Hello,

We supply arc-welding equipment to machine builders, who fit it into their own cells. They now ask us for the robot too: a six-axis arc-welding arm on a pedestal, carrying its wire feeder. We expect to take 300 a year.

The arm must carry 6 kg at the tool flange, with its centre of mass up to 50 mm ahead of the flange and 50 mm off its axis, and reach 1.4 m from the base axis to the wrist centre. It should swing at least 300° about its base at 150°/s or more. The wrist axes need 300°/s or more, and repeatability should be ±0.1 mm. Our feeder weighs 7 kg with the torch plug, measures about 250 x 160 x 200 mm and has a Euro socket.

These things are fixed. The floor has four M20 anchors on a 400 mm square, with 520 mm square free. The arm's foot stands 500 mm over the floor. Some customers use their own console, so the foot must also fit four M16 screws on a 260 mm square. The tool flange is ISO 9409-1-40-4-M6. Our cabinet runs on 220 V AC, and its two leads end in size 10B rectangular hoods.

The cells are full of spatter and dust, so we need IP54. ISO 10218-1 applies, and the three main axes must be stopped mechanically if the control fails at full speed. A fitter must be able to find every axis's zero again on site with hand tools. Complete with pedestal and feeder, it may weigh 260 kg, because of our customers' hoists.

We can pay about €12,000 each, without cabinet, feeder or torch. We understand that you turn, mill, cut gears and plate, press and weld in house, and buy from foundries, die casters, forges, moulders, heat treaters and platers.

Regards

**Design reasoning**

**What the cell asks of the arm**

The payload at 3 g gives 6 x 9.81 x 3 = 177 N, so the flange is designed for 180 N. My mass budget beyond the shoulder is upper arm 19 kg, elbow 19, feeder 7, forearm and fork 8.5, wrist 3.5 and payload 6, together 63 kg. The hardest holding case is the arm stretched about level. The hardest working case for the pedestal is an upright arm driven at peak shoulder torque.

**Reaching 1.4 m without overloading the shoulder**

1. *Links.* J2 stands 170 mm ahead of the base axis and 455 over the foot. The upper arm is 570, the elbow offset 120 and the forearm 650. Reach is 170 + 570 + √(120² + 650²) = 1,401 mm.

2. *Feeder over the elbow.* Behind the shoulder it would take 7 x 9.81 x 0.66 = 45 N m off J2. But the torch lead would then have to cross J2, J3 and the whole upper arm. I keep the lead short and pay in torque.

3. *Shoulder drive.* Stretched level, J2 holds an estimated 407 N m. The upper arm's thick wall adds 3, a kilogram of leads 5, and the feeder 7 when the forearm dips by 30° and tips it forward. That makes 422 at worst. An RV-40E cycloidal reducer is rated at 412, but for turning at 15 rpm. In welding, J2's mean speed stays under 10 rpm, or 60°/s, and there the same life allows 412 x (15/10)^0.3 = 465. The next size down, used at J3, is rated at only 167. The 1.5 kW motor gives 4.77 x 121 x 0.8 = 462 N m, so the motor sets the limit.

4. *Iron below J2, aluminium beyond.* One extra kilogram half a metre out takes 5 of the 40 N m left at J2. Upper arm, elbow, forearm and fork are therefore A356. Base and turret, which J2 does not lift, are ductile iron.

5. *One-sided upper arm.* An arm with two cheeks needs a second bearing in line at each joint. The reducers' own bearings carry a one-sided arm, and both seats are milled in one set-up. Its cable channel is closed by a 28 mm cast wall with one 80 x 90 window. I estimate that 14 mm would already raise the twist stiffness from 30 to 110 kN m/rad. But such a wall would see 54 MPa of reversing stress. The bare fatigue strength of sand-cast A356 is about 60, and a crack could drop the elbow and feeder on a fitter. The wall carries the twist in its own plane, so twice the thickness brings 54 x 14/28 = 27 MPa, a factor of 2.2. It grows outward, as the conduit lies close behind it, and the foundry chills it so that it freezes sound. That costs 1.1 kg. Six M14 screws on an 84 mm circle hold it. At the 1,029 N m peak each must resist 1,029/(6 x 0.042) = 4.1 kN. Tightened to 180 N m, each grips with about 64 kN x 0.15 = 9.6 kN.

**Taking cables through joints that turn**

6. *Hollow J1.* A motor on the J1 axis would push the leads outside, where they would wrap 330° round the drum. The motor stands beside the axis instead, and 25 and 91 teeth drive a hollow RV-50C. Six leads rise through a 42 mm bore, and 570 mm of free length takes 165° each way.

7. *Outside conduit past J2 and J3.* Hollow joints there would need larger, dearer reducers. The price aim decides for a 30 mm corrugated conduit, which can be changed without opening a joint.

**A wrist that is quick but light**

8. *Motor in the tilting body.* Driving J6 from the forearm needs bevel gears and their backlash adjustment. A 100 W motor in the wrist weighs 0.65 kg, which costs J2 0.65 x 9.81 x 1.23 = 8 N m. I accept that. J4 to J6 use strain wave reducers, and belts place the J4 and J5 motors beside their axes.

9. *Needed against given, rated N m:*
   - J1: the stop energy of 260 J at 3.05 rad/s means about 56 kg m². The available 450 N m brings it to full speed in 0.38 s. The arm, 65 kg with its leads and thick wall, brings its main bearing 422 + 65 x 9.81 x 0.17 = 530 N m of tilt, and the turret's overhang a little more, to be confirmed with the supplier.
   - J2: 422 of 462, the motor's limit.
   - J3: about 130 of 167, at the worst tilt of forearm and feeder.
   - J4: about 13 of 33, with the wrist bent square.
   - J5: 6 x 9.81 x 0.188 = 11.1, plus 1.5 for the wrist itself, of 15.
   - J6: 6 x 9.81 x 0.05 = 2.9 of 11.

   J6 is the fastest: 600°/s x 50 / 6 = 5,000 rpm, the motor's limit.

**Stopping a runaway arm**

10. *J1.* Rubber alone would need much room for 260 J. Small buffers take a slow touch, and a soft steel finger bends in a crash. Its neck, 22 x 15 mm, yields at about 355 x 15 x 22²/4 / 67 = 9.6 kN. About 13 kN over 20 mm absorbs the energy and spares the castings. That holds only with the drive cut: at its 1,225 N m peak it pushes on with 1,225/0.125 = 9.8 kN, and the finger falls short. Two screws release the finger from above.

11. *J2 and J3.* An estimated 180 J and 57 J go into rubber blocks 25 and 15 mm thick. Peak drive torque would add 1,029 x 0.015/0.127 = 122 J at J2 alone. At J3, two quenched and tempered pins with flat heads meet them.

**A pedestal that does not lean**

12. The column is 220 x 8 mm tube. The arm's 530 N m of dead weight leans it by 530,000 x 458/(205,000 x 30 x 10⁶) = 0.04 mrad, or 0.06 mm at full reach. A 150 mm tube of the same wall would move 0.18 mm. At peak J2 torque I allow 2.5 kN m at the floor, which is 9 MPa in the tube. Even a crash with three times that would bring only 28 MPa.

**Finding zero again, and keeping dirt out**

13. J1 to J5 each have two notches for one Ø6 pin. At J6 the pin goes up through the dowelled torch holder into a slot in the housing.

14. The covers over belts, leads and plugs in the base, elbow and wrist sit on gaskets. Those over the conduit do not. Lip seals close J1 and J4, and the encoder battery lies under its own lid.

**Making 300 a year**

- *Links and hollow covers:* sand castings, milled at the joints. A die for every link is hard to repay at this volume and price. The elbow's envelope, 230 x 210 x 288 mm, would be a 38 kg billet.
- *Wrist body, J6 housing, torch holder:* milled 6061. These blocks are small enough to save a pattern.
- *Plates, flat covers, stop finger, gaskets, buffers:* cut from sheet, the steel by laser.
- *Shafts, hubs, band, flange, pins:* turned. The J1 pinion is hobbed, case-hardened and ground in the bore.
- *Pedestal:* welded, then its top is faced and reamed, so that welding cannot distort the seat.
- *Bought:* six servo motors with brakes and absolute encoders, six reducers, bearings, seals, belts, connectors, conduit, feeder and torch.

**Order of assembly**

1. Weld, machine and paint the pedestal.
2. Fit the J1 reducer into the turret from below, then the base, the cable tube with its six leads, and the bottom plate. Bolt this to the pedestal.
3. Fit the connectors, the battery lid, the stop finger and the J1 motor.
4. Fit the J2 reducer and motor, and hang the upper arm on the reducer's output.
5. Fit the J3 reducer and stop pins to the elbow, then the elbow to the arm, then the J3 motor.
6. Fit the shaft guard, the J4 reducer and shaft, belt, band and hub.
7. Build forearm, fork and wrist on the bench, and screw them to the hub.
8. Thread and clip the remaining cables, tension the belts, grease the reducers and close the covers.
9. Mount the feeder, set the zeros and test the brakes.

J1 to J3 can be regreased from outside.

**Check against the brief**

- Payload 6 kg at the stated offset: met at J3 to J6 by the sums above, not yet shown at J2. Payload and feeder take 6 x 9.81 x 1.42 + 45 = 129 of the 407 N m at J2, which holds 422 of 462 at worst. Those 9% rest on estimated masses, so the load must be worked out from the drawn volumes.
- Feeder: met, on the bracket over the elbow; its 7 kg are part of that load on J2.
- Reach 1.4 m: met, 1,401 mm.
- Base swing and speed: met, 330° and 175°/s.
- Wrist speeds: met, 330, 360 and 600°/s.
- Repeatability ±0.1 mm: to be tested.
- Anchors, foot height and foot screws: met, with 22 mm holes on 400 mm, 20 + 458 + 22 = 500 mm, and 18 mm holes on 260 mm. Floor plate: met, 460 mm square.
- Tool flange, Euro socket and 220 V: met, by four M6 on a 40 mm circle, the feeder's own socket and 220 V motors. Hoods: met in size; the pin layout is still to be agreed.
- Mass 260 kg: met on paper. The volumes give about 234 kg, against my budget of 215. Only about 1 kg of the excess is lifted by J2; the rest lies below it. The leads must stay within the 26 kg left, to be confirmed by weighing.
- IP54: to be tested.
- ISO 10218-1 and full-speed stops: open. Finger and buffers must be enlarged for a drive that still pushes, or the cabinet shown to cut it in time; then they are to be tested.
- Zero with hand tools: met, one pin for all six axes.
- €12,000: not costed. Castings, machining and bought units must be priced before release. Sand castings, the outside conduit and single encoders serve it.
- 300 a year: the processes are chosen for it.

**Weak spots**

- At the forearm's worst tilt J2 holds 2% more than its reducer's rating at 15 rpm, though it stays far below its 1,029 N m peak. A customer who swings the stretched arm without pause will wear the reducer out sooner, so the buyer must be asked for the duty. The motor's 462 N m must be checked against the weighed arm at that tilt; if they fall short, J2 needs a larger motor and, as its reducer allows only 465, a larger reducer.
- The conduit wants a 90 mm bend radius, but gets about 75 at the forward end of J2 and the upper end of J3. It is a wearing part there until its clips are moved to widen the bend, or a more supple conduit is chosen.
- The 27 MPa in the upper arm's wall is an estimate, to be measured beside its window on the first arm.
- The turret's side cable box is open, so it holds no plug or board.
- After a crash, the J1 finger or the J2 and J3 buffers are replaced.
- Near the ends of J5, the torch holder clears the fork only when turned sideways. The cabinet's control must bar the other poses, which the buyer has yet to confirm.

design.py (build123d, millimetres) builds the pieces and their assembly, and ends with product, the parts list, where each made piece names the folder of its shop programs. Its other words: bodies: what moves as one, the first standing still; joins: how the copies of a body hold; joints: a tree, each at 0 in the pose drawn; after: joints that move first; couples: gears, screws, belts and cables; cables: drawn only; order: each copy with the way it comes from, and how far; show: about six seconds of the product at work; stands: false if it is held, hung or bolted down; mounted: what a wall, door or bench holds; slack: loose by nature, but captive; yearly: how many are made in a year; spec: the ratings, loads, sizes and flows of such a product; drives: what moves each axis; tools: tool points with their payload; unit: two parts of one bought reducer or screw. Part 1 of 5:

FILE: design.py
"""Six-axis arc-welding robot, 6 kg, 1.4 m, on its pedestal, with the wire feeder over the elbow."""
import math
from functools import cache
from typing import NamedTuple

from build123d import *


# ---------------------------------------------------------------- drawing aids
# A face is named by the way it looks ("-Y") and its level. Places on it are (x, y) on Z faces, (x, z) on Y faces and (y, z) on X faces.
WAYS = {"+X": (1, 0, 0), "-X": (-1, 0, 0), "+Y": (0, 1, 0), "-Y": (0, -1, 0), "+Z": (0, 0, 1), "-Z": (0, 0, -1)}
PITCH = {3: 0.5, 4: 0.7, 5: 0.8, 6: 1, 8: 1.25, 10: 1.5, 12: 1.75, 14: 2, 16: 2}
CLEAR = {3: 3.4, 4: 4.5, 5: 5.5, 6: 6.6, 8: 9, 10: 11, 14: 15.5, 16: 18}
CUT = Mode.SUBTRACT
STOCK = 3  # machining stock on castings
DRAFT = 1.2
LEAD = 0.5  # lead-in chamfer
EDGE_BREAK = 0.4  # on cut edges that a hand meets; left out of the solids
RING_LEAD, RING_LEAD_ANGLE = 1, 30  # lead-in where an O-ring passes: its mouth is 1 mm wider than the ring
GASKET, GASKET_SQUEEZED = 1, 0.85
PILOT_PLAY = 0.04  # a spigot's diameter under its bore's
BEARING_PRESS = 0.02  # interference of a bearing's rings: m5 on the shaft, N7 in the bore
BEARING_SLIDE = 0.02  # play of an outer ring that stands still under its load and is pushed in by hand: H7 in the bore
BEARING_FLOAT = 0.3  # between a support bearing and its bore's shoulder, so that the reducer alone locates the shaft
DOWEL_PRESS = 0.02
DOWEL_FLOAT = 1  # of a dowel in its slot, each way along the radius


def spot(way, at, a=0, b=0):
    return Vector({"X": (at, a, b), "Y": (a, at, b), "Z": (a, b, at)}[way[1]])


def on(way, at, a=0, b=0, turn=0):
    """A place on a face, its z pointing out of it."""
    return Plane(spot(way, at, a, b), (0, 1, 0) if way[1] == "X" else (1, 0, 0), WAYS[way]).location * Rot(0, 0, turn)


def sign(way):
    return 1 if way[0] == "+" else -1


def polar(r, angle, a=0, b=0):
    return a + r * math.cos(math.radians(angle)), b + r * math.sin(math.radians(angle))


def ahead(r, angle, by, a=0, b=0):
    """A place off the radius at that angle, anticlockwise along the tangent."""
    return polar(by, angle + 90, *polar(r, angle, a, b))


def circle_of(pcd, angles, start=0, a=0, b=0):
    """Places on a bolt circle: so many at even steps, or at the angles listed."""
    angles = [start + k * 360 / angles for k in range(angles)] if isinstance(angles, int) else angles
    return tuple(polar(pcd / 2, t, a, b) for t in angles)


def grid(across, up):
    return tuple((a, b) for a in across for b in up)


def both(size, centre=0):
    return centre - size, centre + size


def rounded(*corners):
    """A closed path through corners (a, b) or (a, b, radius), as runs (start, middle of the arc or None, end)."""
    bends = []
    for k, corner in enumerate(corners):
        p, here, q = (Vector(*c[:2]) for c in (corners[k - 1], corner, corners[(k + 1) % len(corners)]))
        r, u, v = corner[2] if len(corner) > 2 else 0, (p - here).normalized(), (q - here).normalized()
        half = math.radians(u.get_angle(v)) / 2
        bends.append((here + u * (r / math.tan(half)), here + (u + v).normalized() * (r / math.sin(half) - r) if r else None, here + v * (r / math.tan(half))))
    return linked(bends)


def hull(*circles):
    """A closed path, anticlockwise and taut round circles (a, b, radius); a negative radius is a hollow."""
    normals = []
    for (a, b, r), (c, d, s) in zip(circles, circles[1:] + circles[:1]):
        normals.append(math.degrees(math.atan2(d - b, c - a) - math.acos((r - s) / math.hypot(c - a, d - b))))
    bends = []
    for k, (a, b, r) in enumerate(circles):
        sweep = (normals[k] - normals[k - 1]) % 360 - 360 * (r < 0)
        start, middle, end = (Vector(*polar(r, normals[k - 1] + f * sweep, a, b)) for f in (0, 0.5, 1))
        bends.append((start, middle if r else None, end))
    return linked(bends)


def linked(bends):
    runs = []
    for (start, middle, end), (following, _, _) in zip(bends, bends[1:] + bends[:1]):
        if middle is not None:
            runs.append(((start.X, start.Y), (middle.X, middle.Y), (end.X, end.Y)))
        if (following - end).length > 1e-6:
            runs.append(((end.X, end.Y), None, (following.X, following.Y)))
    return tuple(runs)


def oblong(across, up, r=0):
    return rounded((across[0], up[0], r), (across[1], up[0], r), (across[1], up[1], r), (across[0], up[1], r))


def disc(d, a=0, b=0):
    return (((a + d / 2, b), (a - d / 2, b), (a + d / 2, b)),)


def sketch(way, at, path):
    """The face inside a closed path."""
    start, middle, end = path[0]
    if len(path) == 1:
        edges = [Edge.make_circle(math.dist(start, middle) / 2, Plane(on(way, at, (start[0] + middle[0]) / 2, start[1])))]
    else:
        edges = [Edge.make_three_point_arc(*(spot(way, at, *p) for p in run)) if run[1] else Edge.make_line(spot(way, at, *run[0]), spot(way, at, *run[2]))
                 for run in path]
    face = Face(Wire(edges))
    return face if face.normal_at().dot(Vector(WAYS[way])) > 0 else -face


def pad(axis, start, end, *paths, draft=0, mode=Mode.ADD):
    """Extrudes paths along an axis from one level to another, narrowing by the draft."""
    extrude([sketch(("+" if end > start else "-") + axis, start, path) for path in paths], abs(end - start), taper=draft, mode=mode)


def chamfered(profile):
    """A turned profile of (radius, level) or (radius, level, chamfer) as plain points."""
    points = []
    for k, corner in enumerate(profile):
        here = Vector(*corner[:2])
        sides = (profile[k - 1], profile[(k + 1) % len(profile)])
        points += [here + (Vector(*p[:2]) - here).normalized() * corner[2] for p in sides] if len(corner) > 2 and corner[2] else [here]
    return [(p.X, p.Y) for p in points]


def half_section(profile):
    return Face(Wire.make_polygon([(r, 0, z) for r, z in chamfered(profile)]))


def spin(profile, axis="Z", a=0, b=0, mode=Mode.ADD):
    """Revolves a profile of (radius, level) about an axis through (a, b)."""
    place = on("+" + axis, 0, a, b)
    revolve(half_section(profile).moved(place), Axis(place), mode=mode)


class Holes(NamedTuple):
    """Like holes in one face. sink: diameter and height of the counterbore or spot face over that face."""
    way: str
    at: float
    spots: tuple
    d: float
    depth: float
    kind: str = "drill"
    through: bool = True
    sink: tuple = ()
    fine: float = 0
    point: float = 140

    @property
    def pitch(self):
        return self.fine or PITCH[self.d]

    @property
    def core(self):
        """Diameter and full depth of the drilled hole."""
        if self.kind == "tap":
            return round(self.d - self.pitch + 0.001, 1), self.depth + 3 * self.pitch * (not self.through)
        return (round(self.d - (0.2 if self.d < 13 else 0.5), 1), self.depth + 1.5 * (not self.through)) if self.kind == "ream" else (self.d, self.depth)

    def places(self, lift=0):
        return [on(self.way, self.at + sign(self.way) * lift, *p) for p in self.spots]

    def cutters(self):
        (core, deep), r = self.core, self.d / 2
        mouth = [(0, self.sink[1]), (self.sink[0] / 2, self.sink[1]), (self.sink[0] / 2, 0)] if self.sink else [(0, 0)]
        run_out = [(core / 2, -self.depth), (core / 2, -deep)] if core != self.d else []
        tip = [(0, -self.depth)] if self.through else [*run_out, (0, -deep - core / 2 / math.tan(math.radians(self.point / 2)))]
        cutter = Solid.revolve(half_section([*mouth, (r, 0), (r, -self.depth), *tip]), 360, Axis.Z)
        return [cutter.moved(place) for place in self.places()]

    def threads(self):
        return [{"male": False, "d": self.d, "pitch": self.pitch, "from": list(p.position), "to": list(q.position)}
                for p, q in zip(self.places(), self.places(-self.depth))]


def tapped(way, at, spots, m, depth, through=False, **more):
    return Holes(way, at, spots, m, depth, "tap", through, **more)


def cleared(way, at, spots, m, depth, sink=()):
    return Holes(way, at, spots, CLEAR[m], depth, sink=sink)


def reamed(way, at, spots, d, depth, through=False):
    return Holes(way, at, spots, d, depth, "ream", through)


class Seat(NamedTuple):
    """A stepped bore in a face: (diameter, level of its floor), with its tolerance as a third word where it is a fit and has a lead-in."""
    way: str
    at: float
    steps: tuple
    centre: tuple = (0, 0)
    sealed: bool = False  # an O-ring passes into its fit

    @property
    def lead(self):
        """Width of the lead-in, and its angle to the axis."""
        return (RING_LEAD, RING_LEAD_ANGLE) if self.sealed else (LEAD, 45)

    def cutters(self):
        profile, top, (wide, angle) = [(0, 0)], 0, self.lead
        for d, floor, *fit in self.steps:
            low = -abs(floor - self.at)
            profile += ([(d / 2 + wide, top), (d / 2, top - wide / math.tan(math.radians(angle)))] if fit else [(d / 2, top)]) + [(d / 2, low)]
            top = low
        return [Solid.revolve(half_section([*profile, (0, top)]), 360, Axis.Z).moved(on(self.way, self.at, *self.centre))]


class Flat(NamedTuple):
    """A milled face: all that stands up to height over it, inside the path, is taken off."""
    way: str
    at: float
    path: tuple
    height: float = STOCK + 2

    def cutters(self):
        return [Solid.extrude(sketch(self.way, self.at, self.path), Vector(WAYS[self.way]) * self.height)]


def machine(*features):
    for feature in features:
        add(feature.cutters(), mode=CUT)


def edges_at(part, axis, level):
    return part.edges().filter_by(lambda e: all(abs(tuple(e @ t)["XYZ".index(axis)] - level) < 1e-4 for t in (0, 0.3, 1)))


# ---------------------------------------------------------------- axes
PEDESTAL_HEIGHT = 500
SHOULDER = (170, 455)  # J2, ahead of J1 and over the foot
UPPER_ARM = 570
ELBOW_OFFSET = 120
FOREARM = 650
FLANGE_REACH = 131
BASE = Pos(0, 0, PEDESTAL_HEIGHT)  # base and turret are drawn about this point
ARM = BASE * Pos(SHOULDER[0], 0, SHOULDER[1])
ELBOW = ARM * Pos(0, 0, UPPER_ARM)
ROLL = ELBOW * Pos(0, 0, ELBOW_OFFSET)
WRIST = ROLL * Pos(FOREARM, 0, 0)
CENTRE = ((0, 0),)


# ---------------------------------------------------------------- bought drive units
class Motor(NamedTuple):
    """AC servo with brake and absolute encoder. Its flange lies on z = 0, the shaft looks up, the plugs stand toward +x."""
    frame: float
    length: float
    flange: float
    pilot: float
    pcd: float
    screw: int
    shaft: float
    shaft_length: float
    key: tuple  # width, height over the shaft
    end_screw: int
    plug: float  # height of the plugs


LARGE_MOTOR = Motor(100, 170, 12, 95, 115, 8, 19, 55, (6, 2.5), 6, 30)  # 1.5 kW, J1 and J2
ELBOW_MOTOR = Motor(80, 150, 8, 70, 90, 6, 19, 35, (6, 2.5), 5, 28)  # 750 W, J3
ROLL_MOTOR = Motor(60, 116, 7, 50, 70, 4, 14, 30, (5, 2), 5, 7)  # 200 W, J4
WRIST_MOTOR = Motor(40, 105, 5, 30, 46, 3, 8, 25, (3, 1.2), 3, 7)  # 100 W, J5 and J6
MOTOR_PILOT, MOTOR_SHOULDER = 3, 4  # heights over the flange


class Cycloid(NamedTuple):
    """Cycloidal reducer with its main bearings. The output face lies on z = 0, the body below it."""
    output: float
    nose: float
    flange: float
    spigot: float
    flange_front: float
    flange_back: float
    spigot_back: float
    length: float
    case_spots: tuple
    case_screw: int
    output_spots: tuple
    output_screw: int
    dowel: tuple  # place, diameter
    inner_ring: float  # bore of the O-ring inside the output's screws


J1_UNIT = Cycloid(176, 190, 222, 182, 17, 42, 62, 68, circle_of(208, 8, 22.5), 8, circle_of(140, [t + k for t in (60, 180, 300) for k in (-20, 0, 20)]), 10,
                  ((70, 0), 8), 63)
J2_UNIT = Cycloid(135, 160, 190, 160, 20, 44, 62, 76, circle_of(175, 16, 11.25), 8, circle_of(84, (50, 90, 130, 230, 270, 310)), 14, ((-34, 0), 8), 26)
J3_UNIT = Cycloid(105, 122, 145, 124, 18, 38, 52, 65, circle_of(133, 16, 11.25), 6, circle_of(70, (-37, 0, 37, 143, 180, 217)), 10, ((0, 35), 6), 26)
J1_RATIO, J2_RATIO, J3_RATIO, J4_RATIO, J5_RATIO, J6_RATIO = 32.54, 121, 121, 50, 80, 50
MODULE, PINION_TEETH, WHEEL_TEETH = 1.5, 25, 91
BELT_PITCH, BELT_WIDTH, BELT_LAND, BELT_BACK = 5, 9, 0.572, 1.168  # HTD 5M
J4_TEETH, J5_TEETH = (24, 36, 57), (24, 24, 100)  # motor pulley, driven pulley, belt


def pitch_radius(teeth):
    return teeth * BELT_PITCH / (2 * math.pi)


def belt_centres(small, large, belt):
    r1, r2, c = pitch_radius(small), pitch_radius(large), belt * BELT_PITCH / 4
    for _ in range(20):
        a = math.asin((r1 - r2) / c)
        c = (belt * BELT_PITCH - r1 * (math.pi + 2 * a) - r2 * (math.pi - 2 * a)) / (2 * math.cos(a))
    return c


def motor_seat(motor, way, at, centre, hole, floor, depth):
    """Pilot bore, shaft hole and four threads for a motor."""
    bore = Seat(way, at, ((motor.pilot, at - sign(way) * (MOTOR_PILOT + 0.1), "H7"), (hole, floor)), centre)
    return bore, tapped(way, at, circle_of(motor.pcd, 4, 45, *centre), motor.screw, depth)


def dowel_slot(way, at, place, d, depth, centre=(0, 0)):
    """For a dowel that only clocks what a pilot or a first dowel locates: close across, and free along the radius"""
    r = (d + PILOT_PLAY) / 2
    return Flat(way, at - sign(way) * depth, oblong(*(both(r + DOWEL_FLOAT * (p != 0), c + p) for p, c in zip(place, centre)), r), depth)


def earth_point(way, at, a, b, depth, through=False):
    """An M5 thread in a bare spot face, for a ring terminal"""
    return tapped(way, at, ((a, b),), 5, depth, through, sink=(24, STOCK))


def grease_ports(way, at, spots, depth, sink=()):
    return tapped(way, at, spots, 10, depth, True, fine=1, sink=sink)


NOTCH, NOTCH_DEPTH, NOTCH_LUG = 6, 5, 18
# Radius and angle at which the 6 mm zeroing pin lies in both notches of a joint
J1_ZERO, J2_ZERO, J3_ZERO, J4_ZERO, J5_ZERO, J6_ZERO = (146, 90), (102, 180), (78, 160), (76, 45), (48, -90), (41.5, 0)


def zero_notch(way, at, r, angle, centre=(0, 0), depth=NOTCH_DEPTH, run=6):
    """A joint's two notches have one floor; the pin drops into both in the pose as drawn, where the encoders are zeroed"""
    return Flat(way, at - sign(way) * depth, hull((*polar(r, angle, *centre), NOTCH / 2), (*polar(r + run, angle, *centre), NOTCH / 2)), depth)


class Clip(NamedTuple):
    """Cushioned steel loop clamp. Its screw stands at the origin, its loop lies toward +x, and the cable runs along y."""
    d: float
    width: float
    band: float
    liner: float
    reach: float
    screw: int

    @property
    def height(self):
        return self.d / 2 + self.liner + self.band


CLIPS = {30: Clip(30, 15, 1, 1.8, 23.5, 6), 22: Clip(22, 15, 1, 1.8, 19.5, 6), 15: Clip(15, 15, 1, 1.8, 16, 6), 12: Clip(12, 12, 0.8, 1.5, 14.5, 5)}

# ---------------------------------------------------------------- ranges and stops
J1_RANGE, J2_RANGE, J3_RANGE = (-165, 165), (-75, 135), (-125, 78)  # further down, the forearm would meet the turret
OVERRUN = 1.5  # degrees from the end of a range to its buffer; at J3 the pin's head, proud of its shank, touches a little sooner
J1_STOPS, J2_STOPS, J3_STOPS = ((low - OVERRUN, high + OVERRUN) for low, high in (J1_RANGE, J2_RANGE, J3_RANGE))
J1_STOP_RADIUS, J2_STOP_RADIUS, J3_STOP_RADIUS = 125, 127, 96
STOP_PIN, STOP_PIN_LENGTH, STOP_PIN_PRESS = 16, 48, 0.04
STRIKER_BAR, STRIKER_HEIGHT, STRIKER_PROUD, STRIKER_FLANK, STRIKER_PLAY = 32, 16, 0.5, 12, 0.2  # the pin's flat-faced head
# An overrun at full speed and reach brings 260 J to J1, 180 J to J2 and 57 J to J3. The buffers of J2 and J3 take theirs in about 60% of their thickness.
J1_BUFFER, J2_BUFFER, J3_BUFFER = (14, 32, 12), (28, 28, 25), (26, 15, 15)  # 90 Shore A: along the radius, along the axis, thick
# The buffers of J1 take a slow touch. In an overrun their steel finger yields at its neck, under 10 to 18 kN over 20 mm, and spares the
# castings. It is lifted out of the turret's disc by two screws, buffers and all, to be looked at or changed.
FINGER_AT, FINGER_THICK, FINGER_SEAT, FINGER_TIP = 90, 15, 174, 82  # its angle on the turret, its plate, the levels of its head's seat and its tip
FINGER_HEAD, FINGER_HEAD_HEIGHT, FINGER_NECK, FINGER_END, FINGER_SCREWS = 108, 25, 22, 16, 84

# ---------------------------------------------------------------- pedestal
PLATE, TOP_PLATE = 20, 22
COLUMN_LENGTH = PEDESTAL_HEIGHT - PLATE - TOP_PLATE
FLOOR_PLATE, ANCHOR_SQUARE = 460, 400
COLUMN, COLUMN_WALL = 220, 8
FOOT, FOOT_CORNER, FOOT_THICK, FOOT_SQUARE = 304, 22, 22, 260
FOOT_SPOTS = grid(both(FOOT_SQUARE / 2), both(FOOT_SQUARE / 2))
FOOT_DOWELS = grid((0,), both(138))
TOP_PLATE_THREADS = tapped("+Z", TOP_PLATE, FOOT_SPOTS, 16, TOP_PLATE, True)
TOP_PLATE_DOWELS = reamed("+Z", TOP_PLATE, FOOT_DOWELS, 10 - DOWEL_PRESS, 14)
TOP_PLATE_ISLAND = 216  # left unfaced, under the base's recess
TOP_PLATE_FIXTURE = cleared("+Z", TOP_PLATE + STOCK, circle_of(186, 6), 6, TOP_PLATE + STOCK)  # for the fixture's screws
FLOOR_PLATE_FIXTURE = cleared("+Z", PLATE, TOP_PLATE_FIXTURE.spots, 6, PLATE)  # for the same fixture, inside the column

# ---------------------------------------------------------------- base
DRUM, DRUM_INSIDE, DRUM_TOP, SEAM = 149, 138, 148, 150
DECK_UNDER, DECK = 58, 78
BOX_BACK, BOX_HALF, BOX_TOP, BOX_LID, BOX_STEP = -231, 72, 167, 140, -180
TUBE, TUBE_BORE, TUBE_TOP = 50, 42, 202
# Place and diameter of each lead in the cable tube
TUBE_LEADS = {"J1 encoder": (12, 0, 6), "J2 encoder": (6, 10, 6), "J2 power": (-6, 10, 8), "J1 power": (-12, 0, 8), "power trunk": (-6, -10, 10),
              "signal trunk": (6, -10, 6.5)}
BASE_UNDERSIDE = Flat("-Z", 0, oblong((-245, 160), both(160)))
BASE_RIM = Flat("+Z", DRUM_TOP, disc(2 * DRUM + 6))
BASE_BACK = Flat("-X", BOX_BACK, oblong(both(80), (-5, 180)), 10)
BASE_TRAY = Flat("+Z", BOX_LID, oblong((-222, -152), both(61), 9), 40)
BOTTOM_RECESS, BOTTOM_PLATE, BOTTOM_THICK, BOTTOM_WINDOW = 9, 248, 3, 224
PANEL_WINDOW, LID_WINDOW = oblong(both(48), (21, 115), 5), oblong((-210, -162), both(44), 5)
BOTTOM_SEAT = Seat("-Z", 0, ((BOTTOM_PLATE + 2, BOTTOM_RECESS),))
DECK_SPOT_FACE = Flat("-Z", DECK_UNDER, disc(164))
DECK_PAD = Flat("+Z", DECK + 7, disc(194))
DECK_SEAT = Seat("+Z", DECK + 7, ((J1_UNIT.output, DECK, "H7"),))
TUBE_SEAT = Seat("-Z", DECK_UNDER, ((TUBE, DECK + 1, "H7"),), sealed=True)
FOOT_HOLES = cleared("+Z", FOOT_THICK - 2, FOOT_SPOTS, 16, FOOT_THICK - 2, (28, 3))
DECK_HOLES = cleared("-Z", DECK_UNDER, J1_UNIT.output_spots, 10, DECK - DECK_UNDER)
FIXTURE_HOLES = cleared("+Z", DECK - 2, circle_of(206, 8, 22.5), 6, 14)  # for the fixture's screws, then plugged
DECK_DOWEL = dowel_slot("+Z", DECK, *J1_UNIT.dowel, 11)
TUBE_THREADS = tapped("-Z", DECK_UNDER, circle_of(64, 4, 45), 4, 10)
BOTTOM_THREADS = tapped("-Z", BOTTOM_RECESS, circle_of(236, 6, 30), 4, 8)
PANEL_THREADS = tapped("-X", BOX_BACK, grid(both(57), (20, 68, 116)), 5, 10)
LID_THREADS = tapped("+Z", BOX_LID, grid((-210, -164), both(52)), 4, 9)
BASE_EARTH = earth_point("-X", -154, -24, 85, 12)
BASE_DOWEL_HOLE, BASE_DOWEL_SLOT = reamed("-Z", 0, FOOT_DOWELS[:1], 10, 11), dowel_slot("-Z", 0, FOOT_DOWELS[1], 10, 11)
BASE_NOTCH = zero_notch("+Z", DRUM_TOP, *J1_ZERO)
BASE_CLIP_THREAD = tapped("+Z", 26, ((-169, 0),), 6, 12)
# Old grease leaves J1 under the reducer, through the deck to a plug on the far side
GREASE_WAY, GREASE_WAY_AT, OUTLET_AT = 6, (-10, 48), (-10, 67)
DECK_GREASE_WAY = Holes("+Z", DECK - 1.6, (GREASE_WAY_AT,), GREASE_WAY, 8, sink=(12, 1.6))
J1_OUTLET = grease_ports("+Y", DRUM - 3.5, (OUTLET_AT,), 12, (18, STOCK))
OUTLET_BORE = Holes("+Y", J1_OUTLET.at, (OUTLET_AT,), 9, J1_OUTLET.at - GREASE_WAY_AT[1] + GREASE_WAY / 2 + 1, through=False)
WEEP_HOLE = Holes("+Y", DRUM, ((20, DECK),), 5, 24, through=False)  # drains the drum
PANEL_THICK, LID_THICK = 4, 8  # the lid is thick enough for blind threads, which let no water in
SOCKETS = ((-27, 68), (27, 68))  # power, encoders
SOCKET_SCREWS, SOCKET_CUTOUT = grid(both(16), both(41.5)), (17, 32)  # rectangular connector, size 10B
SOCKET_THREADS = tapped("+Z", PANEL_THICK, tuple((y + a, z + b) for y, z in SOCKETS for a, b in SOCKET_SCREWS), 4, PANEL_THICK, True)
# The board stands on the box's front wall; the lid carries only the battery, which lies flat under it
BASE_BOARD_AT, BASE_BOARD_SIZE, BATTERY_AT = (24, 87), (42, 54), (-186, 0)
CELL, CELL_LENGTH, BATTERY_BRACKET, BATTERY_SCREWS = 15, 52, 3, 62
STANDOFF, BOARD_THICK, BOARD_INSET, BOARD_PLUG = 8, 1.6, 4, 7
BASE_BOARD_PLUGS = {"cabinet": (0, 0), "battery": (0, -18), "J1": (13, 9), "J2": (13, -9), "trunk": (-13, 0)}
ELBOW_BOARD_PLUGS = {"trunk": (3, 2), "J3": (-3, 18), "J4": (-3, 12), "J5": (-3, -12), "J6": (-3, -18)}


def board_spots(size, centre=(0, 0)):
    return grid(both(size[0] / 2 - BOARD_INSET, centre[0]), both(size[1] / 2 - BOARD_INSET, centre[1]))


BASE_BOARD_THREADS = tapped("-X", BASE_EARTH.at, board_spots(BASE_BOARD_SIZE, BASE_BOARD_AT), 3, 6, sink=(8, STOCK))
LID_BATTERY_THREADS = tapped("-Z", 0, grid(BATTERY_AT[:1], both(BATTERY_SCREWS / 2, BATTERY_AT[1])), 3, 4.8)
LID_HOLES = cleared("-Z", 0, LID_THREADS.spots, 4, LID_THICK)

# ---------------------------------------------------------------- turret
TURRET_DISC, TURRET_DISC_TOP, SKIRT, TURRET_TOP = 147, 180, 115, 213
J1_FLANGE = DECK + J1_UNIT.flange_back
J1_MOTOR_AT = (-MODULE * (PINION_TEETH + WHEEL_TEETH) / 2, 0)
WHEEL_LOW, WHEEL_FACE, J1_BEARING, J1_SEAL = 157, 14, 175, 190
RING, RING_FACE, RING_BACK, NECK_FACE = 108, -107, 42, -104
J2_FACE, J2_MOTOR = -116, 3  # levels of the reducer's output and of the motor's flange
CABLE_BOX_FACE, CABLE_BOX_BACK = -150, -78
CABLE_BOX = ((-111, 174, 5), (131, 174, 5), (131, 299, 5), (26, 301, 5), (-6, 341, 5), (-75, 339, 5), (-109, 289, 5))
CABLE_BOX_ROOM = ((-90, 186, 4), (110, 186, 4), (110, 196, 4), (122, 196, 4), (122, 291, 4), (50, 291, 4), (50, 270, 7), (32, 270, 7), (32, 290, 4),
                  (21, 293, 4), (-10, 332, 4),
                  (-55, 331, 4), (-55, 320, 4), (-78, 320, 4), (-101, 286, 4), (-102, 196, 4), (-90, 196, 4))
TURRET_SKIRT = Flat("-Z", J1_FLANGE, disc(2 * SKIRT + 8), 8)
TURRET_PAD = Flat("+Z", TURRET_TOP, oblong((-150, -22), both(64), 9), 8)
TURRET_BORE = 56  # round the cable tube, and above it the seat of the cable seal
TURRET_RING = Flat("-Y", RING_FACE, disc(2 * RING + 4, *SHOULDER))
TURRET_CUP = Flat("+Y", J2_MOTOR, disc(180, *SHOULDER))
TURRET_BOX = Flat("-Y", CABLE_BOX_FACE, oblong((-120, 140), (168, 348)))
J1_SEAT = Seat("-Z", J1_FLANGE, ((J1_UNIT.spigot, DECK + J1_UNIT.spigot_back + 8, "H7"),), sealed=True)
J1_BEARING_FACE = Flat("-Z", J1_BEARING, disc(100))
J1_BEARING_SEAT = Seat("-Z", J1_BEARING, ((78 + BEARING_SLIDE, J1_BEARING + 10, "H7"), (72, J1_SEAL + 8, "H7"), (TURRET_BORE, TURRET_TOP + STOCK)))
J1_CASE_THREADS = tapped("-Z", J1_FLANGE, J1_UNIT.case_spots, 8, 17)
FINGER_FLAT = Flat("+Z", FINGER_SEAT, oblong(both(FINGER_HEAD / 2 + 5), (J1_STOP_RADIUS - 12, TURRET_DISC + 9), 9), 8)
FINGER_WINDOW = Flat("+Z", SEAM - 0.5, oblong(both(31), both(FINGER_THICK / 2 + 1, J1_STOP_RADIUS), 6.5), FINGER_SEAT - SEAM + 0.5)  # a bent finger passes
FINGER_THREADS = tapped("+Z", FINGER_SEAT, grid(both(FINGER_SCREWS / 2), (J1_STOP_RADIUS,)), 8, FINGER_SEAT - SEAM, True)
J1_MOTOR_SEAT, J1_MOTOR_THREADS = motor_seat(LARGE_MOTOR, "+Z", TURRET_TOP, J1_MOTOR_AT, 44, WHEEL_LOW - 3, 15)
PINION_WELL = Seat("+Z", WHEEL_LOW - 3, ((30, 146),), J1_MOTOR_AT)  # for the pinion's screw; 8 mm of wall stand round both bores
J1_PORTS = grease_ports("+Z", 198, grid((-25, 15), (68,)), 14, (18, 20))
J2_SEAT = Seat("-Y", RING_FACE, ((J2_UNIT.flange + 1, J2_FACE + J2_UNIT.flange_back), (J2_UNIT.spigot, J2_FACE + J2_UNIT.spigot_back + 12, "H7")), SHOULDER,
               sealed=True)
J2_CASE_THREADS = tapped("-Y", J2_FACE + J2_UNIT.flange_back, tuple((SHOULDER[0] + a, SHOULDER[1] + b) for a, b in J2_UNIT.case_spots), 8, 18)
J2_MOTOR_SEAT, J2_MOTOR_THREADS = motor_seat(LARGE_MOTOR, "+Y", J2_MOTOR, SHOULDER, 56, -23, 15)
J2_PORTS = grease_ports("+Y", J2_MOTOR, grid(both(68, SHOULDER[0]), SHOULDER[1:]), 24)
TURRET_COVER_THREADS = tapped("-Y", CABLE_BOX_FACE, ((-65, 329), (41, 279), (-100, 187), (120, 187)), 5, 10)
TURRET_EARTH = earth_point("-Y", NECK_FACE, 66, 222, 10, True)
NECK_PAD_FACE, COVER_HOLE = -110, disc(3, -14, 333)
NECK_PAD_THREADS = tapped("-Y", NECK_PAD_FACE, grid((153,), (237, 256)), 5, 10)
TURRET_NOTCHES = zero_notch("-Z", SEAM, *J1_ZERO), zero_notch("-Y", RING_FACE, *J2_ZERO, SHOULDER)
BOX_CLIP_THREAD = tapped("-Y", NECK_FACE - 2, ((90, 243),), 6, 11, True)
NECK_CLIP_THREAD = tapped("+Y", RING_BACK - 2, ((120, 194),), 6, 12)
# For two eye bolts DIN 580 M12, put in to lift the robot: one on the ring carries it, one on the disc trims it
RING_EYE_THREAD = tapped("+Z", SHOULDER[1] + RING - STOCK, ((SHOULDER[0], -8),), 12, 22, sink=(31, STOCK + 1))
DISC_EYE_THREAD = tapped("+Z", TURRET_DISC_TOP - 4, (polar(126, 130),), 12, 26, True, sink=(31, 6))
COVER_THICK = 3
J2_LUG_X = (-36, 2)  # the faces of the upper arm's lug


def on_j2_stop(end, r, behind=0):
    """A place on or behind the turret's face that the arm's buffer meets, leaning back (end 0) or forward (end 1)."""
    return ahead(r, 90 - J2_STOPS[end], (1 - 2 * end) * (abs(J2_LUG_X[end]) + J2_BUFFER[2] + behind), *SHOULDER)


# The turret's two lugs, drawn at their wide ends
BACK_STOP = rounded(on_j2_stop(0, 76, -1.4), (*on_j2_stop(0, 144, -1.4), 3), (*on_j2_stop(0, 132, 30), 10), on_j2_stop(0, 40, 32))
FORWARD_STOP = rounded(on_j2_stop(1, 99), (*on_j2_stop(1, 143), 2), (*on_j2_stop(1, 142, 12), 10), on_j2_stop(1, 116, 75), on_j2_stop(1, 70, 40))
FORWARD_STOP_BACK = -76
RIM_HOLES = cleared("-Z", SEAM - 5, circle_of(266, (42, 58, 120, 145, 208)), 6, 35)  # for the fixture's screws, then plugged
WALL_HOLES = [cleared("+Y", CABLE_BOX_BACK, ((-80, 240), (-80, 275), (-55, 302), (-25, 308), (8, 292)), 6, 9),
              cleared("-Y", NECK_FACE - 2, (*grid((85, 112), (222, 276)), (112, 250)), 6, 11),
              *(cleared(way, y, (on_j2_stop(0, 118, 14),), 6, 62) for way, y in (("+Y", 12), ("-Y", RING_FACE)))]  # for the fixture's screws

# ---------------------------------------------------------------- upper arm, about J2
ARM_FOOT, ARM_HEAD, ARM_COLLAR, ARM_HALF, ARM_HALF_TOP = 96, 57, 72, 60, 57
ARM_INNER, ARM_OUTER, COLLAR_FACE, HEAD_FACE = -108, -215, -67, -115
ARM_COVER, ARM_INNER_EDGE, ARM_OUTER_EDGE = (93, 398), 6, 4
J3_FACE, J3_MOTOR = -72, 20  # levels of the reducer's output and of the motor's flange
ARM_SIDE = ((-148, -110), (ARM_INNER + STOCK, -110), (ARM_INNER + STOCK, 97), (-122, 112, 12), (-122, 395, 60), (-85, 463, 30), (-83, 650), (HEAD_FACE, 650),
            (HEAD_FACE, 536, 30),
            (ARM_OUTER - STOCK, ARM_COVER[1]), (ARM_OUTER - STOCK, ARM_COVER[0]), (-172, 35, 30))
CHANNEL_SIDE = ((-230, -120), (-149, -120), (-149, 70, 40), (-135, 130, 40), (-135, 398, 60), (-104, 462, 30), (-104, 520, 30), (-98, 545, 30), (-98, 660),
                (-230, 660))
ARM_COVER_SPOTS = grid(both(37), (143, 346))
CHANNEL_HALF = ((47, -120), (47, 62, 40), (38, 95, 20), (48, 118, 6), (48, 133, 3), (29, 135, 6), (29, 151, 6), (48, 153, 3), (48, 336, 3), (29, 338, 6),
                (29, 354, 6), (46, 356, 4),
                (46, 372, 5), (23, 385, 8), (23, 406, 30), (46, 466, 60), (41, 545, 10), (20, 590, 10))
ARM_BOSS, ARM_BOSS_HEIGHT = oblong((-196, -178), (97, 129), 5), 11  # on the arm's back
FOOT_LUG, COLLAR_LUG = 106, 81  # the lugs of the zero notches reach out to the rims of the turret's ring and the elbow's cheek
ARM_FOOT_FACE = Flat("+Y", ARM_INNER, oblong((-FOOT_LUG - 4, ARM_FOOT + 8), both(ARM_FOOT + 8), 40), 6)
ARM_COLLAR_FACE = Flat("+Y", COLLAR_FACE, oblong((-COLLAR_LUG - 4, 90), (UPPER_ARM - 116, UPPER_ARM + ARM_COLLAR + 4)), 6)
ARM_COVER_FACE = Flat("-Y", ARM_OUTER, oblong(both(70), (70, 420)), 6)
J2_OUTPUT_SEAT = Seat("+Y", ARM_INNER, ((J2_UNIT.output, J2_FACE, "H7"),))
J3_OUTPUT_SEAT = Seat("+Y", COLLAR_FACE, ((J3_UNIT.output, J3_FACE, "H7"),), (0, UPPER_ARM))
HEAD_RECESS = Flat("-Y", -95, disc(100, 0, UPPER_ARM), 40)
J2_OUTPUT_HOLES = cleared("-Y", -143.5, J2_UNIT.output_spots, 14, 27.5, (30, 60))
J3_OUTPUT_HOLES = cleared("-Y", HEAD_RECESS.at, tuple((a, UPPER_ARM + b) for a, b in J3_UNIT.output_spots), 10, 23)
J2_DOWEL = dowel_slot("+Y", J2_FACE, *J2_UNIT.dowel, 11)
J3_DOWEL = dowel_slot("+Y", J3_FACE, *J3_UNIT.dowel, 9, (0, UPPER_ARM))
ARM_COVER_THREADS = tapped("-Y", ARM_OUTER, ARM_COVER_SPOTS, 5, 12)
# Under the cover a cast wall closes the channel to a box, which is stiff in twist; its window reaches the clip and the earth point
ARM_WALL, ARM_WALL_Z, ARM_WINDOW, CHANNEL_FLOOR = 28, (95, 395), oblong(both(40), (200, 290), 32), -135
ARM_WALL_ARCHES = oblong(both(40), (50, 130), 32), oblong(both(23), (350, 430), 23)  # the wall's ends run out into the channel's sides
CLIP_HOLES = cleared("+Y", -122, ((20, 118), *grid(both(14), (208, 282, 382))), 6, 16)  # for the fixture's screws
ARM_CLIP_THREAD = tapped("-Y", CHANNEL_FLOOR, ((-20, 262),), 6, 13, True)
ARM_EARTH = earth_point("-Y", CHANNEL_FLOOR + 2, 19, 232, 11, True)
J2_OUTLET = grease_ports("-Y", -146, CENTRE, 30, (18, STOCK))
J3_OUTLET = grease_ports("-Y", HEAD_RECESS.at, ((0, UPPER_ARM),), 23)
ARM_NOTCHES = zero_notch("+Y", ARM_INNER, *J2_ZERO), zero_notch("+Y", COLLAR_FACE, *J3_ZERO, (0, UPPER_ARM))
J2_STOP_LUG = ((-126, 98), (-111, 98), (-111, 111, 3), (-76, 111, 2), (-76, 142, 2), (-110, 142, 8), (-126, 156))  # side outline
J2_BUFFER_AT = -91
J3_STOP_PINS = (132, 48)  # where the pins stand in the elbow's cheek


def on_j3_stop(end, r, before=0):
    """A place on or before the arm's face whose buffer the elbow's pin meets, with the forearm up (end 0) or down (end 1)."""
    return ahead(r, J3_STOP_PINS[end] - J3_STOPS[end], (1 - 2 * end) * (STOP_PIN / 2 + J3_BUFFER[2] - before), 0, UPPER_ARM)


# The lug is cast as far as the parting, and the seat of its rear buffer is milled back from there
J3_STOP_LUG = rounded(on_j3_stop(0, 60, 9), (*on_j3_stop(0, 111, 9), 1.5), (*polar(122, -66, 0, UPPER_ARM), 80), (*on_j3_stop(1, 111), 1.5), on_j3_stop(1, 60))
J3_BUFFER_SEAT = Flat("+Y", COLLAR_FACE - J3_BUFFER[1] - 1,
                      rounded(*((*on_j3_stop(0, r, before), 5.5) for r, before in ((73, 0), (120, 0), (120, 16), (73, 16)))), J3_BUFFER[1] + 1)

# ---------------------------------------------------------------- elbow, about J3
BARREL, BARREL_WALL, REAR_WALL, BARREL_BACK, BARREL_FRONT = 79, 7, 15, -80, 150
BULGE_AT, BULGE = 62, 66  # room for the J4 motor on the far side
CHEEK_FACE, CHEEK_STEP, BOX_PAD, FEEDER_PAD = -64, 83, -81, 208
FLARE = ((66, -50, -59, -60), (83, -29, -58, -61), (102, 3, -52, -63), (124, 29, -42, -67), (147, 47, -28, -70))  # x, underside, near side below and above
J4_AXIS = (0, ELBOW_OFFSET)
J4_MOTOR_AT = (belt_centres(*J4_TEETH), ELBOW_OFFSET)
J4_FLANGE, J4_BODY, J4_OUTPUT, J4_INPUT = 115, 90, 76, 42  # hollow strain wave unit, size 25
J4_OUTPUT_FACE, J4_INPUT_FACE = BARREL_FRONT + 21, BARREL_FRONT - 33.5
J4_CASE_SPOTS, J4_OUTPUT_SPOTS, J4_INPUT_SPOTS = circle_of(102, 12, 15), circle_of(57, 12, 15), circle_of(35.5, 6)
BAND_SPOTS = circle_of(128, 8)
# With the forearm up, the box and its fitting clear the upper arm through the buffer's whole stroke
JUNCTION_X, JUNCTION_Z, JUNCTION_FACE, JUNCTION_WALL = (-38, 62), (108, 176), -174, 4.5
JUNCTION_EARS = ((-22, 183), (48, 183), (-45, 126), (69, 126))
CONDUIT_AT = (9, -152)
REAR_COVER_SPOTS = (*circle_of(2 * 74, (100, 180, 260), 0, *J4_AXIS), *circle_of(2 * 61, (-42, 42), 0, BULGE_AT, ELBOW_OFFSET))
REAR_COVER_BACK = -134


def about_j4(spots):
    return tuple((a, ELBOW_OFFSET + b) for a, b in spots)


def egg(grow):
    return hull((*J4_AXIS, BARREL + grow), (BULGE_AT, ELBOW_OFFSET, BULGE + grow))


ELBOW_CHEEK = Flat("-Y", CHEEK_FACE, oblong((-110, 100), (-100, CHEEK_STEP), 9), 12)
ELBOW_PAD = Flat("-Y", BOX_PAD, oblong((-69, 91), (96, 200)))
ELBOW_MOTOR_FACE = Flat("+Y", J3_MOTOR, oblong(both(62), (-62, 42), 9))
ELBOW_FRONT = Flat("+X", BARREL_FRONT, disc(2 * BARREL + 10, *J4_AXIS), 8)
ELBOW_REAR = Flat("-X", BARREL_BACK, oblong((-90, 140), (30, 210)), 8)
ELBOW_TOP = Flat("+Z", FEEDER_PAD, oblong((-62, 128), both(44)))
J3_SEAT = Seat("-Y", CHEEK_FACE, ((J3_UNIT.flange + 1, J3_FACE + J3_UNIT.flange_back), (J3_UNIT.spigot, J3_FACE + J3_UNIT.spigot_back + 2, "H7")), sealed=True)
J3_CASE_THREADS = tapped("-Y", J3_FACE + J3_UNIT.flange_back, J3_UNIT.case_spots, 6, 13)
J3_MOTOR_SEAT, J3_MOTOR_THREADS = motor_seat(ELBOW_MOTOR, "+Y", J3_MOTOR, (0, 0), 44, -2, 14)
J3_PORTS = grease_ports("+Y", J3_MOTOR, grid(both(50), (0,)), 22)
J3_STOP_HOLES = reamed("-Y", CHEEK_FACE, circle_of(2 * J3_STOP_RADIUS, J3_STOP_PINS), STOP_PIN, 31)
ELBOW_NOTCH = zero_notch("-Y", CHEEK_FACE, *J3_ZERO)
J4_SEAT = Seat("+X", BARREL_FRONT, ((J4_BODY, 120, "H7"),), J4_AXIS)
J4_CASE_THREADS = tapped("+X", BARREL_FRONT, about_j4(J4_CASE_SPOTS), 4, 13)
BAND_THREADS = tapped("+X", BARREL_FRONT, about_j4(BAND_SPOTS), 5, 14)
SHAFT_BEARING_SEAT = Seat("-X", BARREL_BACK, ((52 + BEARING_SLIDE, BARREL_BACK + REAR_WALL + 1, "H7"),), J4_AXIS)
REAR_CABLE_HOLE = Holes("-X", BARREL_BACK, ((-46, ELBOW_OFFSET + 12),), 24, 16)
VENT_HOLES = cleared("-X", BARREL_BACK - 5, about_j4(circle_of(66, (70, 115, 215, 255, 285))), 6, 20)  # they also take the fixture's screws
TIE_HOLES = VENT_HOLES._replace(spots=about_j4(circle_of(80, (92, 195, 235, 306))))  # for the fixture's tie bolts
TIE_MOUTHS = TIE_HOLES._replace(d=16, depth=10, through=False, point=118)
GLAND_AT, GLAND_HEIGHT = (103, ELBOW_OFFSET), 22  # way out for the leads of J3
GLAND_THREAD = tapped("+Y", BARREL + 4, (GLAND_AT,), 20, 13, True, fine=1.5, sink=(34, STOCK + 1))
J4_PLATE_SPOTS = ((-15, -43), (15, -43), (-15, 47), (15, 47))
J4_PLATE_THREADS = tapped("-X", BARREL_BACK, tuple((J4_MOTOR_AT[0] + a, ELBOW_OFFSET + b) for a, b in J4_PLATE_SPOTS), 4, 9)
REAR_COVER_THREADS = tapped("-X", BARREL_BACK, REAR_COVER_SPOTS, 4, 10)
JUNCTION_THREADS = tapped("-Y", BOX_PAD, JUNCTION_EARS, 4, 8)
ELBOW_BOARD_AT, ELBOW_BOARD_SIZE, POWER_PLUG_AT = (36, 142), (38, 54), (6, 142)
ELBOW_BOARD_THREADS = tapped("-Y", BOX_PAD, board_spots(ELBOW_BOARD_SIZE, ELBOW_BOARD_AT), 3, 6)
POWER_PLUG_THREADS = tapped("-Y", BOX_PAD, grid(POWER_PLUG_AT[:1], both(23, POWER_PLUG_AT[1])), 3, 6)
PAD_WINDOW = Flat("-Y", -50, oblong((-32, -6), (118, 166), 9), 32)
FEEDER_RIBS = (-41, 107)
FEEDER_THREADS = tapped("+Z", FEEDER_PAD, grid(FEEDER_RIBS, both(22)), 6, 12)
JUNCTION_JOINT = Flat("+Y", BOX_PAD, oblong((-60, 84), (100, 198)))
JUNCTION_HOLES = cleared("-Y", BOX_PAD - 6, JUNCTION_EARS, 4, 6, (8, 3))
CONDUIT_THREAD = tapped("-Z", JUNCTION_Z[0] + 2.5, (CONDUIT_AT,), 32, 8, True, fine=1.5, sink=(38, 3))
REAR_COVER_JOINT = Flat("+X", BARREL_BACK, ELBOW_REAR.path)
REAR_COVER_HOLES = cleared("-X", BARREL_BACK - 26, REAR_COVER_SPOTS, 4, 26)
J4_PLATE_THICK, J5_PLATE_THICK, BELT_TAKE_UP = 5, 4, 2

# ---------------------------------------------------------------- J4 line and forearm tube, along x from J3
BAND, BAND_FRONT, BAND_STEP = 80, 199, 178
HUB, HUB_FRONT, HUB_FLOOR, HUB_PILOT = 60, 201, 191, 80
LINER, LINER_WALL, LINER_BACK = 25, 1.5, -107
COUPLING, COUPLING_BACK, SHAFT_END = 31, 106.5, -105
COUPLING_SPOTS = circle_of(52, 4, 15)
ROOT, ROOT_FRONT, NECK, NECK_BORE, RIB = 73, 221, 41, 35, 9
FORK_BACK, FORK_PILOT = -316, 40
TUBE_FRONT = FOREARM + FORK_BACK
ROOT_SPOTS = circle_of(104, [t + k for t in (45, 135, 225, 315) for k in (-17, 17)])
FORK_SPOTS = circle_of(54, 6)
ROOT_HOLES = cleared("+X", HUB_FRONT + 15, ROOT_SPOTS, 6, 15, (11, 12))
NECK_HOLES = cleared("-X", TUBE_FRONT - 14, FORK_SPOTS, 6, 14, (11, 4))
NECK_CABLE_HOLE = Holes("+X", TUBE_FRONT + 4, CENTRE, 30, 24)
HUB_HOLES = cleared("+X", HUB_FLOOR, J4_OUTPUT_SPOTS, 4, HUB_FLOOR - J4_OUTPUT_FACE)
HUB_THREADS = tapped("+X", HUB_FRONT, ROOT_SPOTS, 6, 17, True)
BAND_HOLES = cleared("+X", BAND_STEP, BAND_SPOTS, 5, BAND_STEP - BARREL_FRONT)
COUPLING_HOLES = cleared("-X", J4_INPUT_FACE - 4, J4_INPUT_SPOTS, 3, 4)
COUPLING_THREADS = tapped("-X", COUPLING_BACK, COUPLING_SPOTS, 4, 13, True)
SHAFT_HOLES = cleared("-X", COUPLING_BACK - 6, COUPLING_SPOTS, 4, 6)
J4_BELT = BARREL_BACK - J4_PLATE_THICK - 7.7  # middle of the belt
J4_SET_SCREW = SHAFT_END + 3.4
SHAFT_FLATS = [Flat("-X", SHAFT_END + 7, path, 7) for path in (oblong((19, 33), both(14), 6), oblong(both(14), (19, 33), 6))]  # under the set screws
ROOT_DOWEL, NECK_DOWEL = ((0, 52),), ((0, 27),)
HUB_DOWEL_HOLE, ROOT_DOWEL_SLOT = reamed("+X", HUB_FRONT, ROOT_DOWEL, 6 - DOWEL_PRESS, 9), dowel_slot("-X", HUB_FRONT, *ROOT_DOWEL, 6, 8)
NECK_DOWEL_HOLE, FORK_DOWEL_HOLE = reamed("+X", TUBE_FRONT, NECK_DOWEL, 6, 8), reamed("-X", FORK_BACK, NECK_DOWEL, 6 - DOWEL_PRESS, 9)
BAND_NOTCH, ROOT_NOTCH = zero_notch("+X", BAND_FRONT, *J4_ZERO), zero_notch("-X", HUB_FRONT, *J4_ZERO)

GUARD, GUARD_BORE, GUARD_BELL, GUARD_FLARE, GUARD_FRONT = 53, 48, 72, 92, 120  # keeps the leads off the roll shaft and its coupling
GUARD_PRESS = 0.04
GUARD_SPIGOT = SHAFT_BEARING_SEAT.steps[0][0] + GUARD_PRESS

# ---------------------------------------------------------------- fork and wrist, about J5
FORK, FORK_TAIL, FORK_SIDE, FORK_GAP, FORK_THROAT, POCKET = 48, -266, 68, 43, -100, 37
WAVE_FLANGE, WAVE_BODY, WAVE_OUTPUT, WAVE_SPOTS = 76, 62, 52, circle_of(69, 8, 22.5)  # strain wave units, size 17
J5_FACE, J5_FLANGE, J5_PLATE, J5_BELT = -38, -51, -56, -79.2
J5_MOTOR_AT = (-belt_centres(*J5_TEETH), 0)
J5_OUTPUT_SPOTS, J6_OUTPUT_SPOTS = circle_of(27, 6), circle_of(38, (75, 105, 165, 195, 255, 285))
J5_PLATE_SPOTS = grid(both(39), both(10))  # between the belt's runs, where a key reaches them
SIDE_COVER_SPOTS = ((FORK_TAIL - 43, 0), *grid((-188, -74), both(43)), (43, 0))
SIDE_COVER_HEIGHT = 22
TRUNNION, TRUNNION_PILOT, TRUNNION_BORE, WRIST_BEARING = 60, 36, 26, 47
TRUNNION_SPOTS = circle_of(47, 6, 30)
FORK_SIDES = [Flat(way, sign(way) * FORK_SIDE, oblong((-325, 55), both(55))) for way in ("-Y", "+Y")]
FORK_COVER_THREADS = [tapped(way, sign(way) * FORK_SIDE, SIDE_COVER_SPOTS, 4, 11) for way in ("-Y", "+Y")]
FORK_END = Flat("-X", FORK_BACK, disc(96), 6)
FORK_MOTOR_PAD = Flat("-Y", J5_PLATE, oblong(both(53, J5_MOTOR_AT[0]), both(29), 9))
FORK_END_SEAT = Seat("-X", FORK_BACK, ((FORK_PILOT, FORK_BACK + 5, "H7"), (REAR_CABLE_HOLE.d, -292)))
FORK_END_THREADS = tapped("-X", FORK_BACK, FORK_SPOTS, 6, 13)
BAY_BACK, POCKET_FLOOR = -296, 54
FORK_CLIP_THREAD = tapped("+Y", POCKET_FLOOR, ((FORK_THROAT, -CLIPS[12].reach),), 5, 8)
J5_SEAT = Seat("-Y", -FORK_SIDE, ((WAVE_FLANGE + 0.6, J5_FLANGE), (WAVE_BODY, -FORK_GAP + 1, "H7")))
J5_CASE_THREADS = tapped("-Y", J5_FLANGE, WAVE_SPOTS, 3, -J5_FLANGE - FORK_GAP, True)
WRIST_BEARING_SEAT = Seat("+Y", FORK_SIDE, ((78 - BEARING_PRESS, WRIST_BEARING - BEARING_FLOAT, "N7"), (73, FORK_GAP - 1)))
J5_PLATE_THREADS = tapped("-Y", J5_PLATE, tuple((J5_MOTOR_AT[0] + a, b) for a, b in J5_PLATE_SPOTS), 4, 11, True)
SIDE_COVER_JOINT = Flat("-Z", 0, FORK_SIDES[0].path)
SIDE_COVER_HOLES = cleared("+Z", 6, SIDE_COVER_SPOTS, 4, 6, (8, 16))
BODY_X, BODY_Y, BODY_CORNER, BODY_LOW, BODY_TOP, CAP_TOP, CAP_CROWN = 44, 40, 14, -54, 36, 72, 60
J6_LOW, J6_FLANGE, J6_FACE, J6_SPIGOT = -82, -75, -114, 48
BODY_SPOTS, BODY_DOWELS = grid(both(35), both(31)), grid(both(39), (0,))
BODY_OUTLINE = oblong(both(BODY_X), both(BODY_Y), BODY_CORNER)
BODY_POCKET = Flat("+Z", BODY_LOW, oblong(both(34), both(28), 10), BODY_TOP - BODY_LOW)
BODY_OUTPUT_SEAT = Seat("-Y", -BODY_Y, ((WAVE_OUTPUT, J5_FACE, "H7"),))
BODY_OUTPUT_HOLES = cleared("-Y", J5_FACE, J5_OUTPUT_SPOTS, 5, 10)
BODY_TRUNNION_SEAT = Seat("+Y", BODY_Y, ((TRUNNION_PILOT, 27, "H7"),))
BODY_TRUNNION_THREADS = tapped("+Y", BODY_Y, TRUNNION_SPOTS, 4, 12, True)
BODY_TOP_THREADS, BODY_LOW_THREADS = tapped("+Z", BODY_TOP, BODY_SPOTS, 4, 11), tapped("-Z", BODY_LOW, BODY_SPOTS, 4, 11)
BODY_DOWEL_HOLE, BODY_DOWEL_SLOT = reamed("-Z", BODY_LOW, BODY_DOWELS[:1], 4, 6), dowel_slot("-Z", BODY_LOW, BODY_DOWELS[1], 4, 6)
J6_DOWEL_HOLES = reamed("+Z", BODY_LOW, BODY_DOWELS, 4 - DOWEL_PRESS, 5)
CAP_JOINT = Flat("-Z", BODY_TOP, oblong(both(50), both(46)))
CAP_HOLES = cleared("+Z", BODY_TOP + 12, BODY_SPOTS, 4, 12, (8, 20))
J6_SEAT = Seat("-Z", J6_LOW, ((WAVE_FLANGE + 0.4, J6_FLANGE), (J6_SPIGOT, J6_FLANGE + 8, "H7")), sealed=True)
J6_CASE_THREADS = tapped("-Z", J6_FLANGE, WAVE_SPOTS, 3, 7)
J6_WINDOWS = Flat("-Z", J6_FLANGE, oblong(both(13), both(BODY_Y + 10), 9), J6_FLANGE - J6_LOW)
FORK_NOTCH, BODY_NOTCH = zero_notch("+Y", FORK_SIDE, *J5_ZERO, depth=FORK_SIDE - FORK_GAP + 1), zero_notch("+Y", BODY_Y, *J5_ZERO, depth=3, run=8)
J6_MOTOR_SEAT, J6_MOTOR_THREADS = motor_seat(WRIST_MOTOR, "+Z", BODY_LOW, (0, 0), 24, J6_FLANGE + 7, 7)
J6_HOUSING_HOLES = cleared("-Z", J6_LOW, BODY_SPOTS, 4, BODY_LOW - J6_LOW)
STOP_THICK, J5_STOP_AT = 3, 143  # the dog on the trunnion meets the plate in the fork 2.5 degrees past each end of J5
J5_STOP_PAD = Flat("+Y", WRIST_BEARING + 14, oblong((-67, -33), both(31), 9))
J5_STOP_THREADS = tapped("+Y", J5_STOP_PAD.at, grid((-52,), both(16)), 4, 11)
TRUNNION_HOLES = cleared("+Y", WRIST_BEARING + 14, TRUNNION_SPOTS, 4, WRIST_BEARING + 14 - BODY_Y)
TRUNNION_WELL, TRUNNION_WELL_FLOOR = 32, 48  # the grommet sits deep, so that the leads of J6 leave it along the axis
# A shield stands still between those leads and the dog with its screws
SHIELD, SHIELD_THICK, SHIELD_HOLE, SPACER = 33, 2, 30, 5
SHIELD_AT = J5_STOP_PAD.at + STOP_THICK + SPACER
TOOL_FLANGE = 58
TOOL_PILOT, TOOL_PILOT_LENGTH, TOOL_RECESS, TOOL_SPOTS = 50, 6, 25, circle_of(40, 4, 45)  # tool flange to ISO 9409-1-40-4-M6
FLANGE_HOLES = cleared("-Z", J6_FACE - 6, J6_OUTPUT_SPOTS, 4, 6, (8, FLANGE_REACH + J6_FACE - 6))
FLANGE_THREADS = tapped("-Z", -FLANGE_REACH, TOOL_SPOTS, 6, FLANGE_REACH + J6_FACE, True)
FLANGE_DOWEL = reamed("-Z", -FLANGE_REACH, ((20, 0),), 6, 8)
HOLDER_TOP, HOLDER_LOW, HOLDER_DISC, HOLDER_ARM, HOLDER_HALF = 5 - FLANGE_REACH, -10 - FLANGE_REACH, 56, 78, 12
HOLDER_SOCKET = Seat("+Z", HOLDER_TOP, ((TOOL_PILOT, -FLANGE_REACH, "H7"),))
HOLDER_HOLES = cleared("-Z", HOLDER_LOW, TOOL_SPOTS, 6, -FLANGE_REACH - HOLDER_LOW)
HOLDER_DOWEL = reamed("+Z", -FLANGE_REACH, FLANGE_DOWEL.spots, 6 - DOWEL_PRESS, HOLDER_HOLES.depth, True)
# At J6 the zeroing pin, 70 long, is pushed up through the dowelled holder into a notch that runs right through the housing's rim
HOLDER_ZERO_HOLE = reamed("+Z", HOLDER_TOP, (polar(*J6_ZERO),), NOTCH, HOLDER_TOP - HOLDER_LOW, True)
J6_NOTCH = zero_notch("-Z", J6_LOW, J6_ZERO[0] - NOTCH, J6_ZERO[1], run=2 * NOTCH + 2)
HOLDER_THREADS = tapped("-Y", -HOLDER_HALF, grid((55, 71), ((HOLDER_TOP + HOLDER_LOW) / 2,)), 5, 2 * HOLDER_HALF, True)

# ---------------------------------------------------------------- wire feeder, about J3
BRACKET_X, BRACKET_Y, BRACKET_THICK, BRACKET_HEIGHT = (-88, 122), (-72, 42), 3, 28
FEEDER_X, FEEDER_Y, FEEDER_Z = (-100, 150), (-112, 45), (238, 436)
RAILS, RAIL_SCREW = (-74, -18, 74), FEEDER_PAD + 19
TORCH_AT = (-2, 320)
LEAD_DROPS, LEAD_HANGS = (414, 110, 110), 590  # where the torch lead falls behind the forearm, and how far


# ---------------------------------------------------------------- castings: the outer form with its stock, the cored room, then the machined piece
def drafted_both_ways(axis, half, path, draft=DRAFT):
    pad(axis, 0, half, path, draft=draft)
    pad(axis, 0, -half, path, draft=draft)


def gabled(pull, path):
    """All inside a path on the parting, narrowing both ways: it gives the stock on machined faces its draft."""
    with BuildPart(mode=Mode.PRIVATE) as room:
        drafted_both_ways(pull, 200, path, 1)
    return room.part


# The stop rib of J1, drawn about -x; its faces meet the finger's buffers square on.
RIB_FOOT, RIB_TOP = DECK - 4, FINGER_TIP + J1_BUFFER[1] + 2
RIB_FACE = [(*ahead(J1_STOP_RADIUS + out, J1_STOPS[1], FINGER_END / 2 + J1_BUFFER[2]), 2) for out in (-10, 15)]
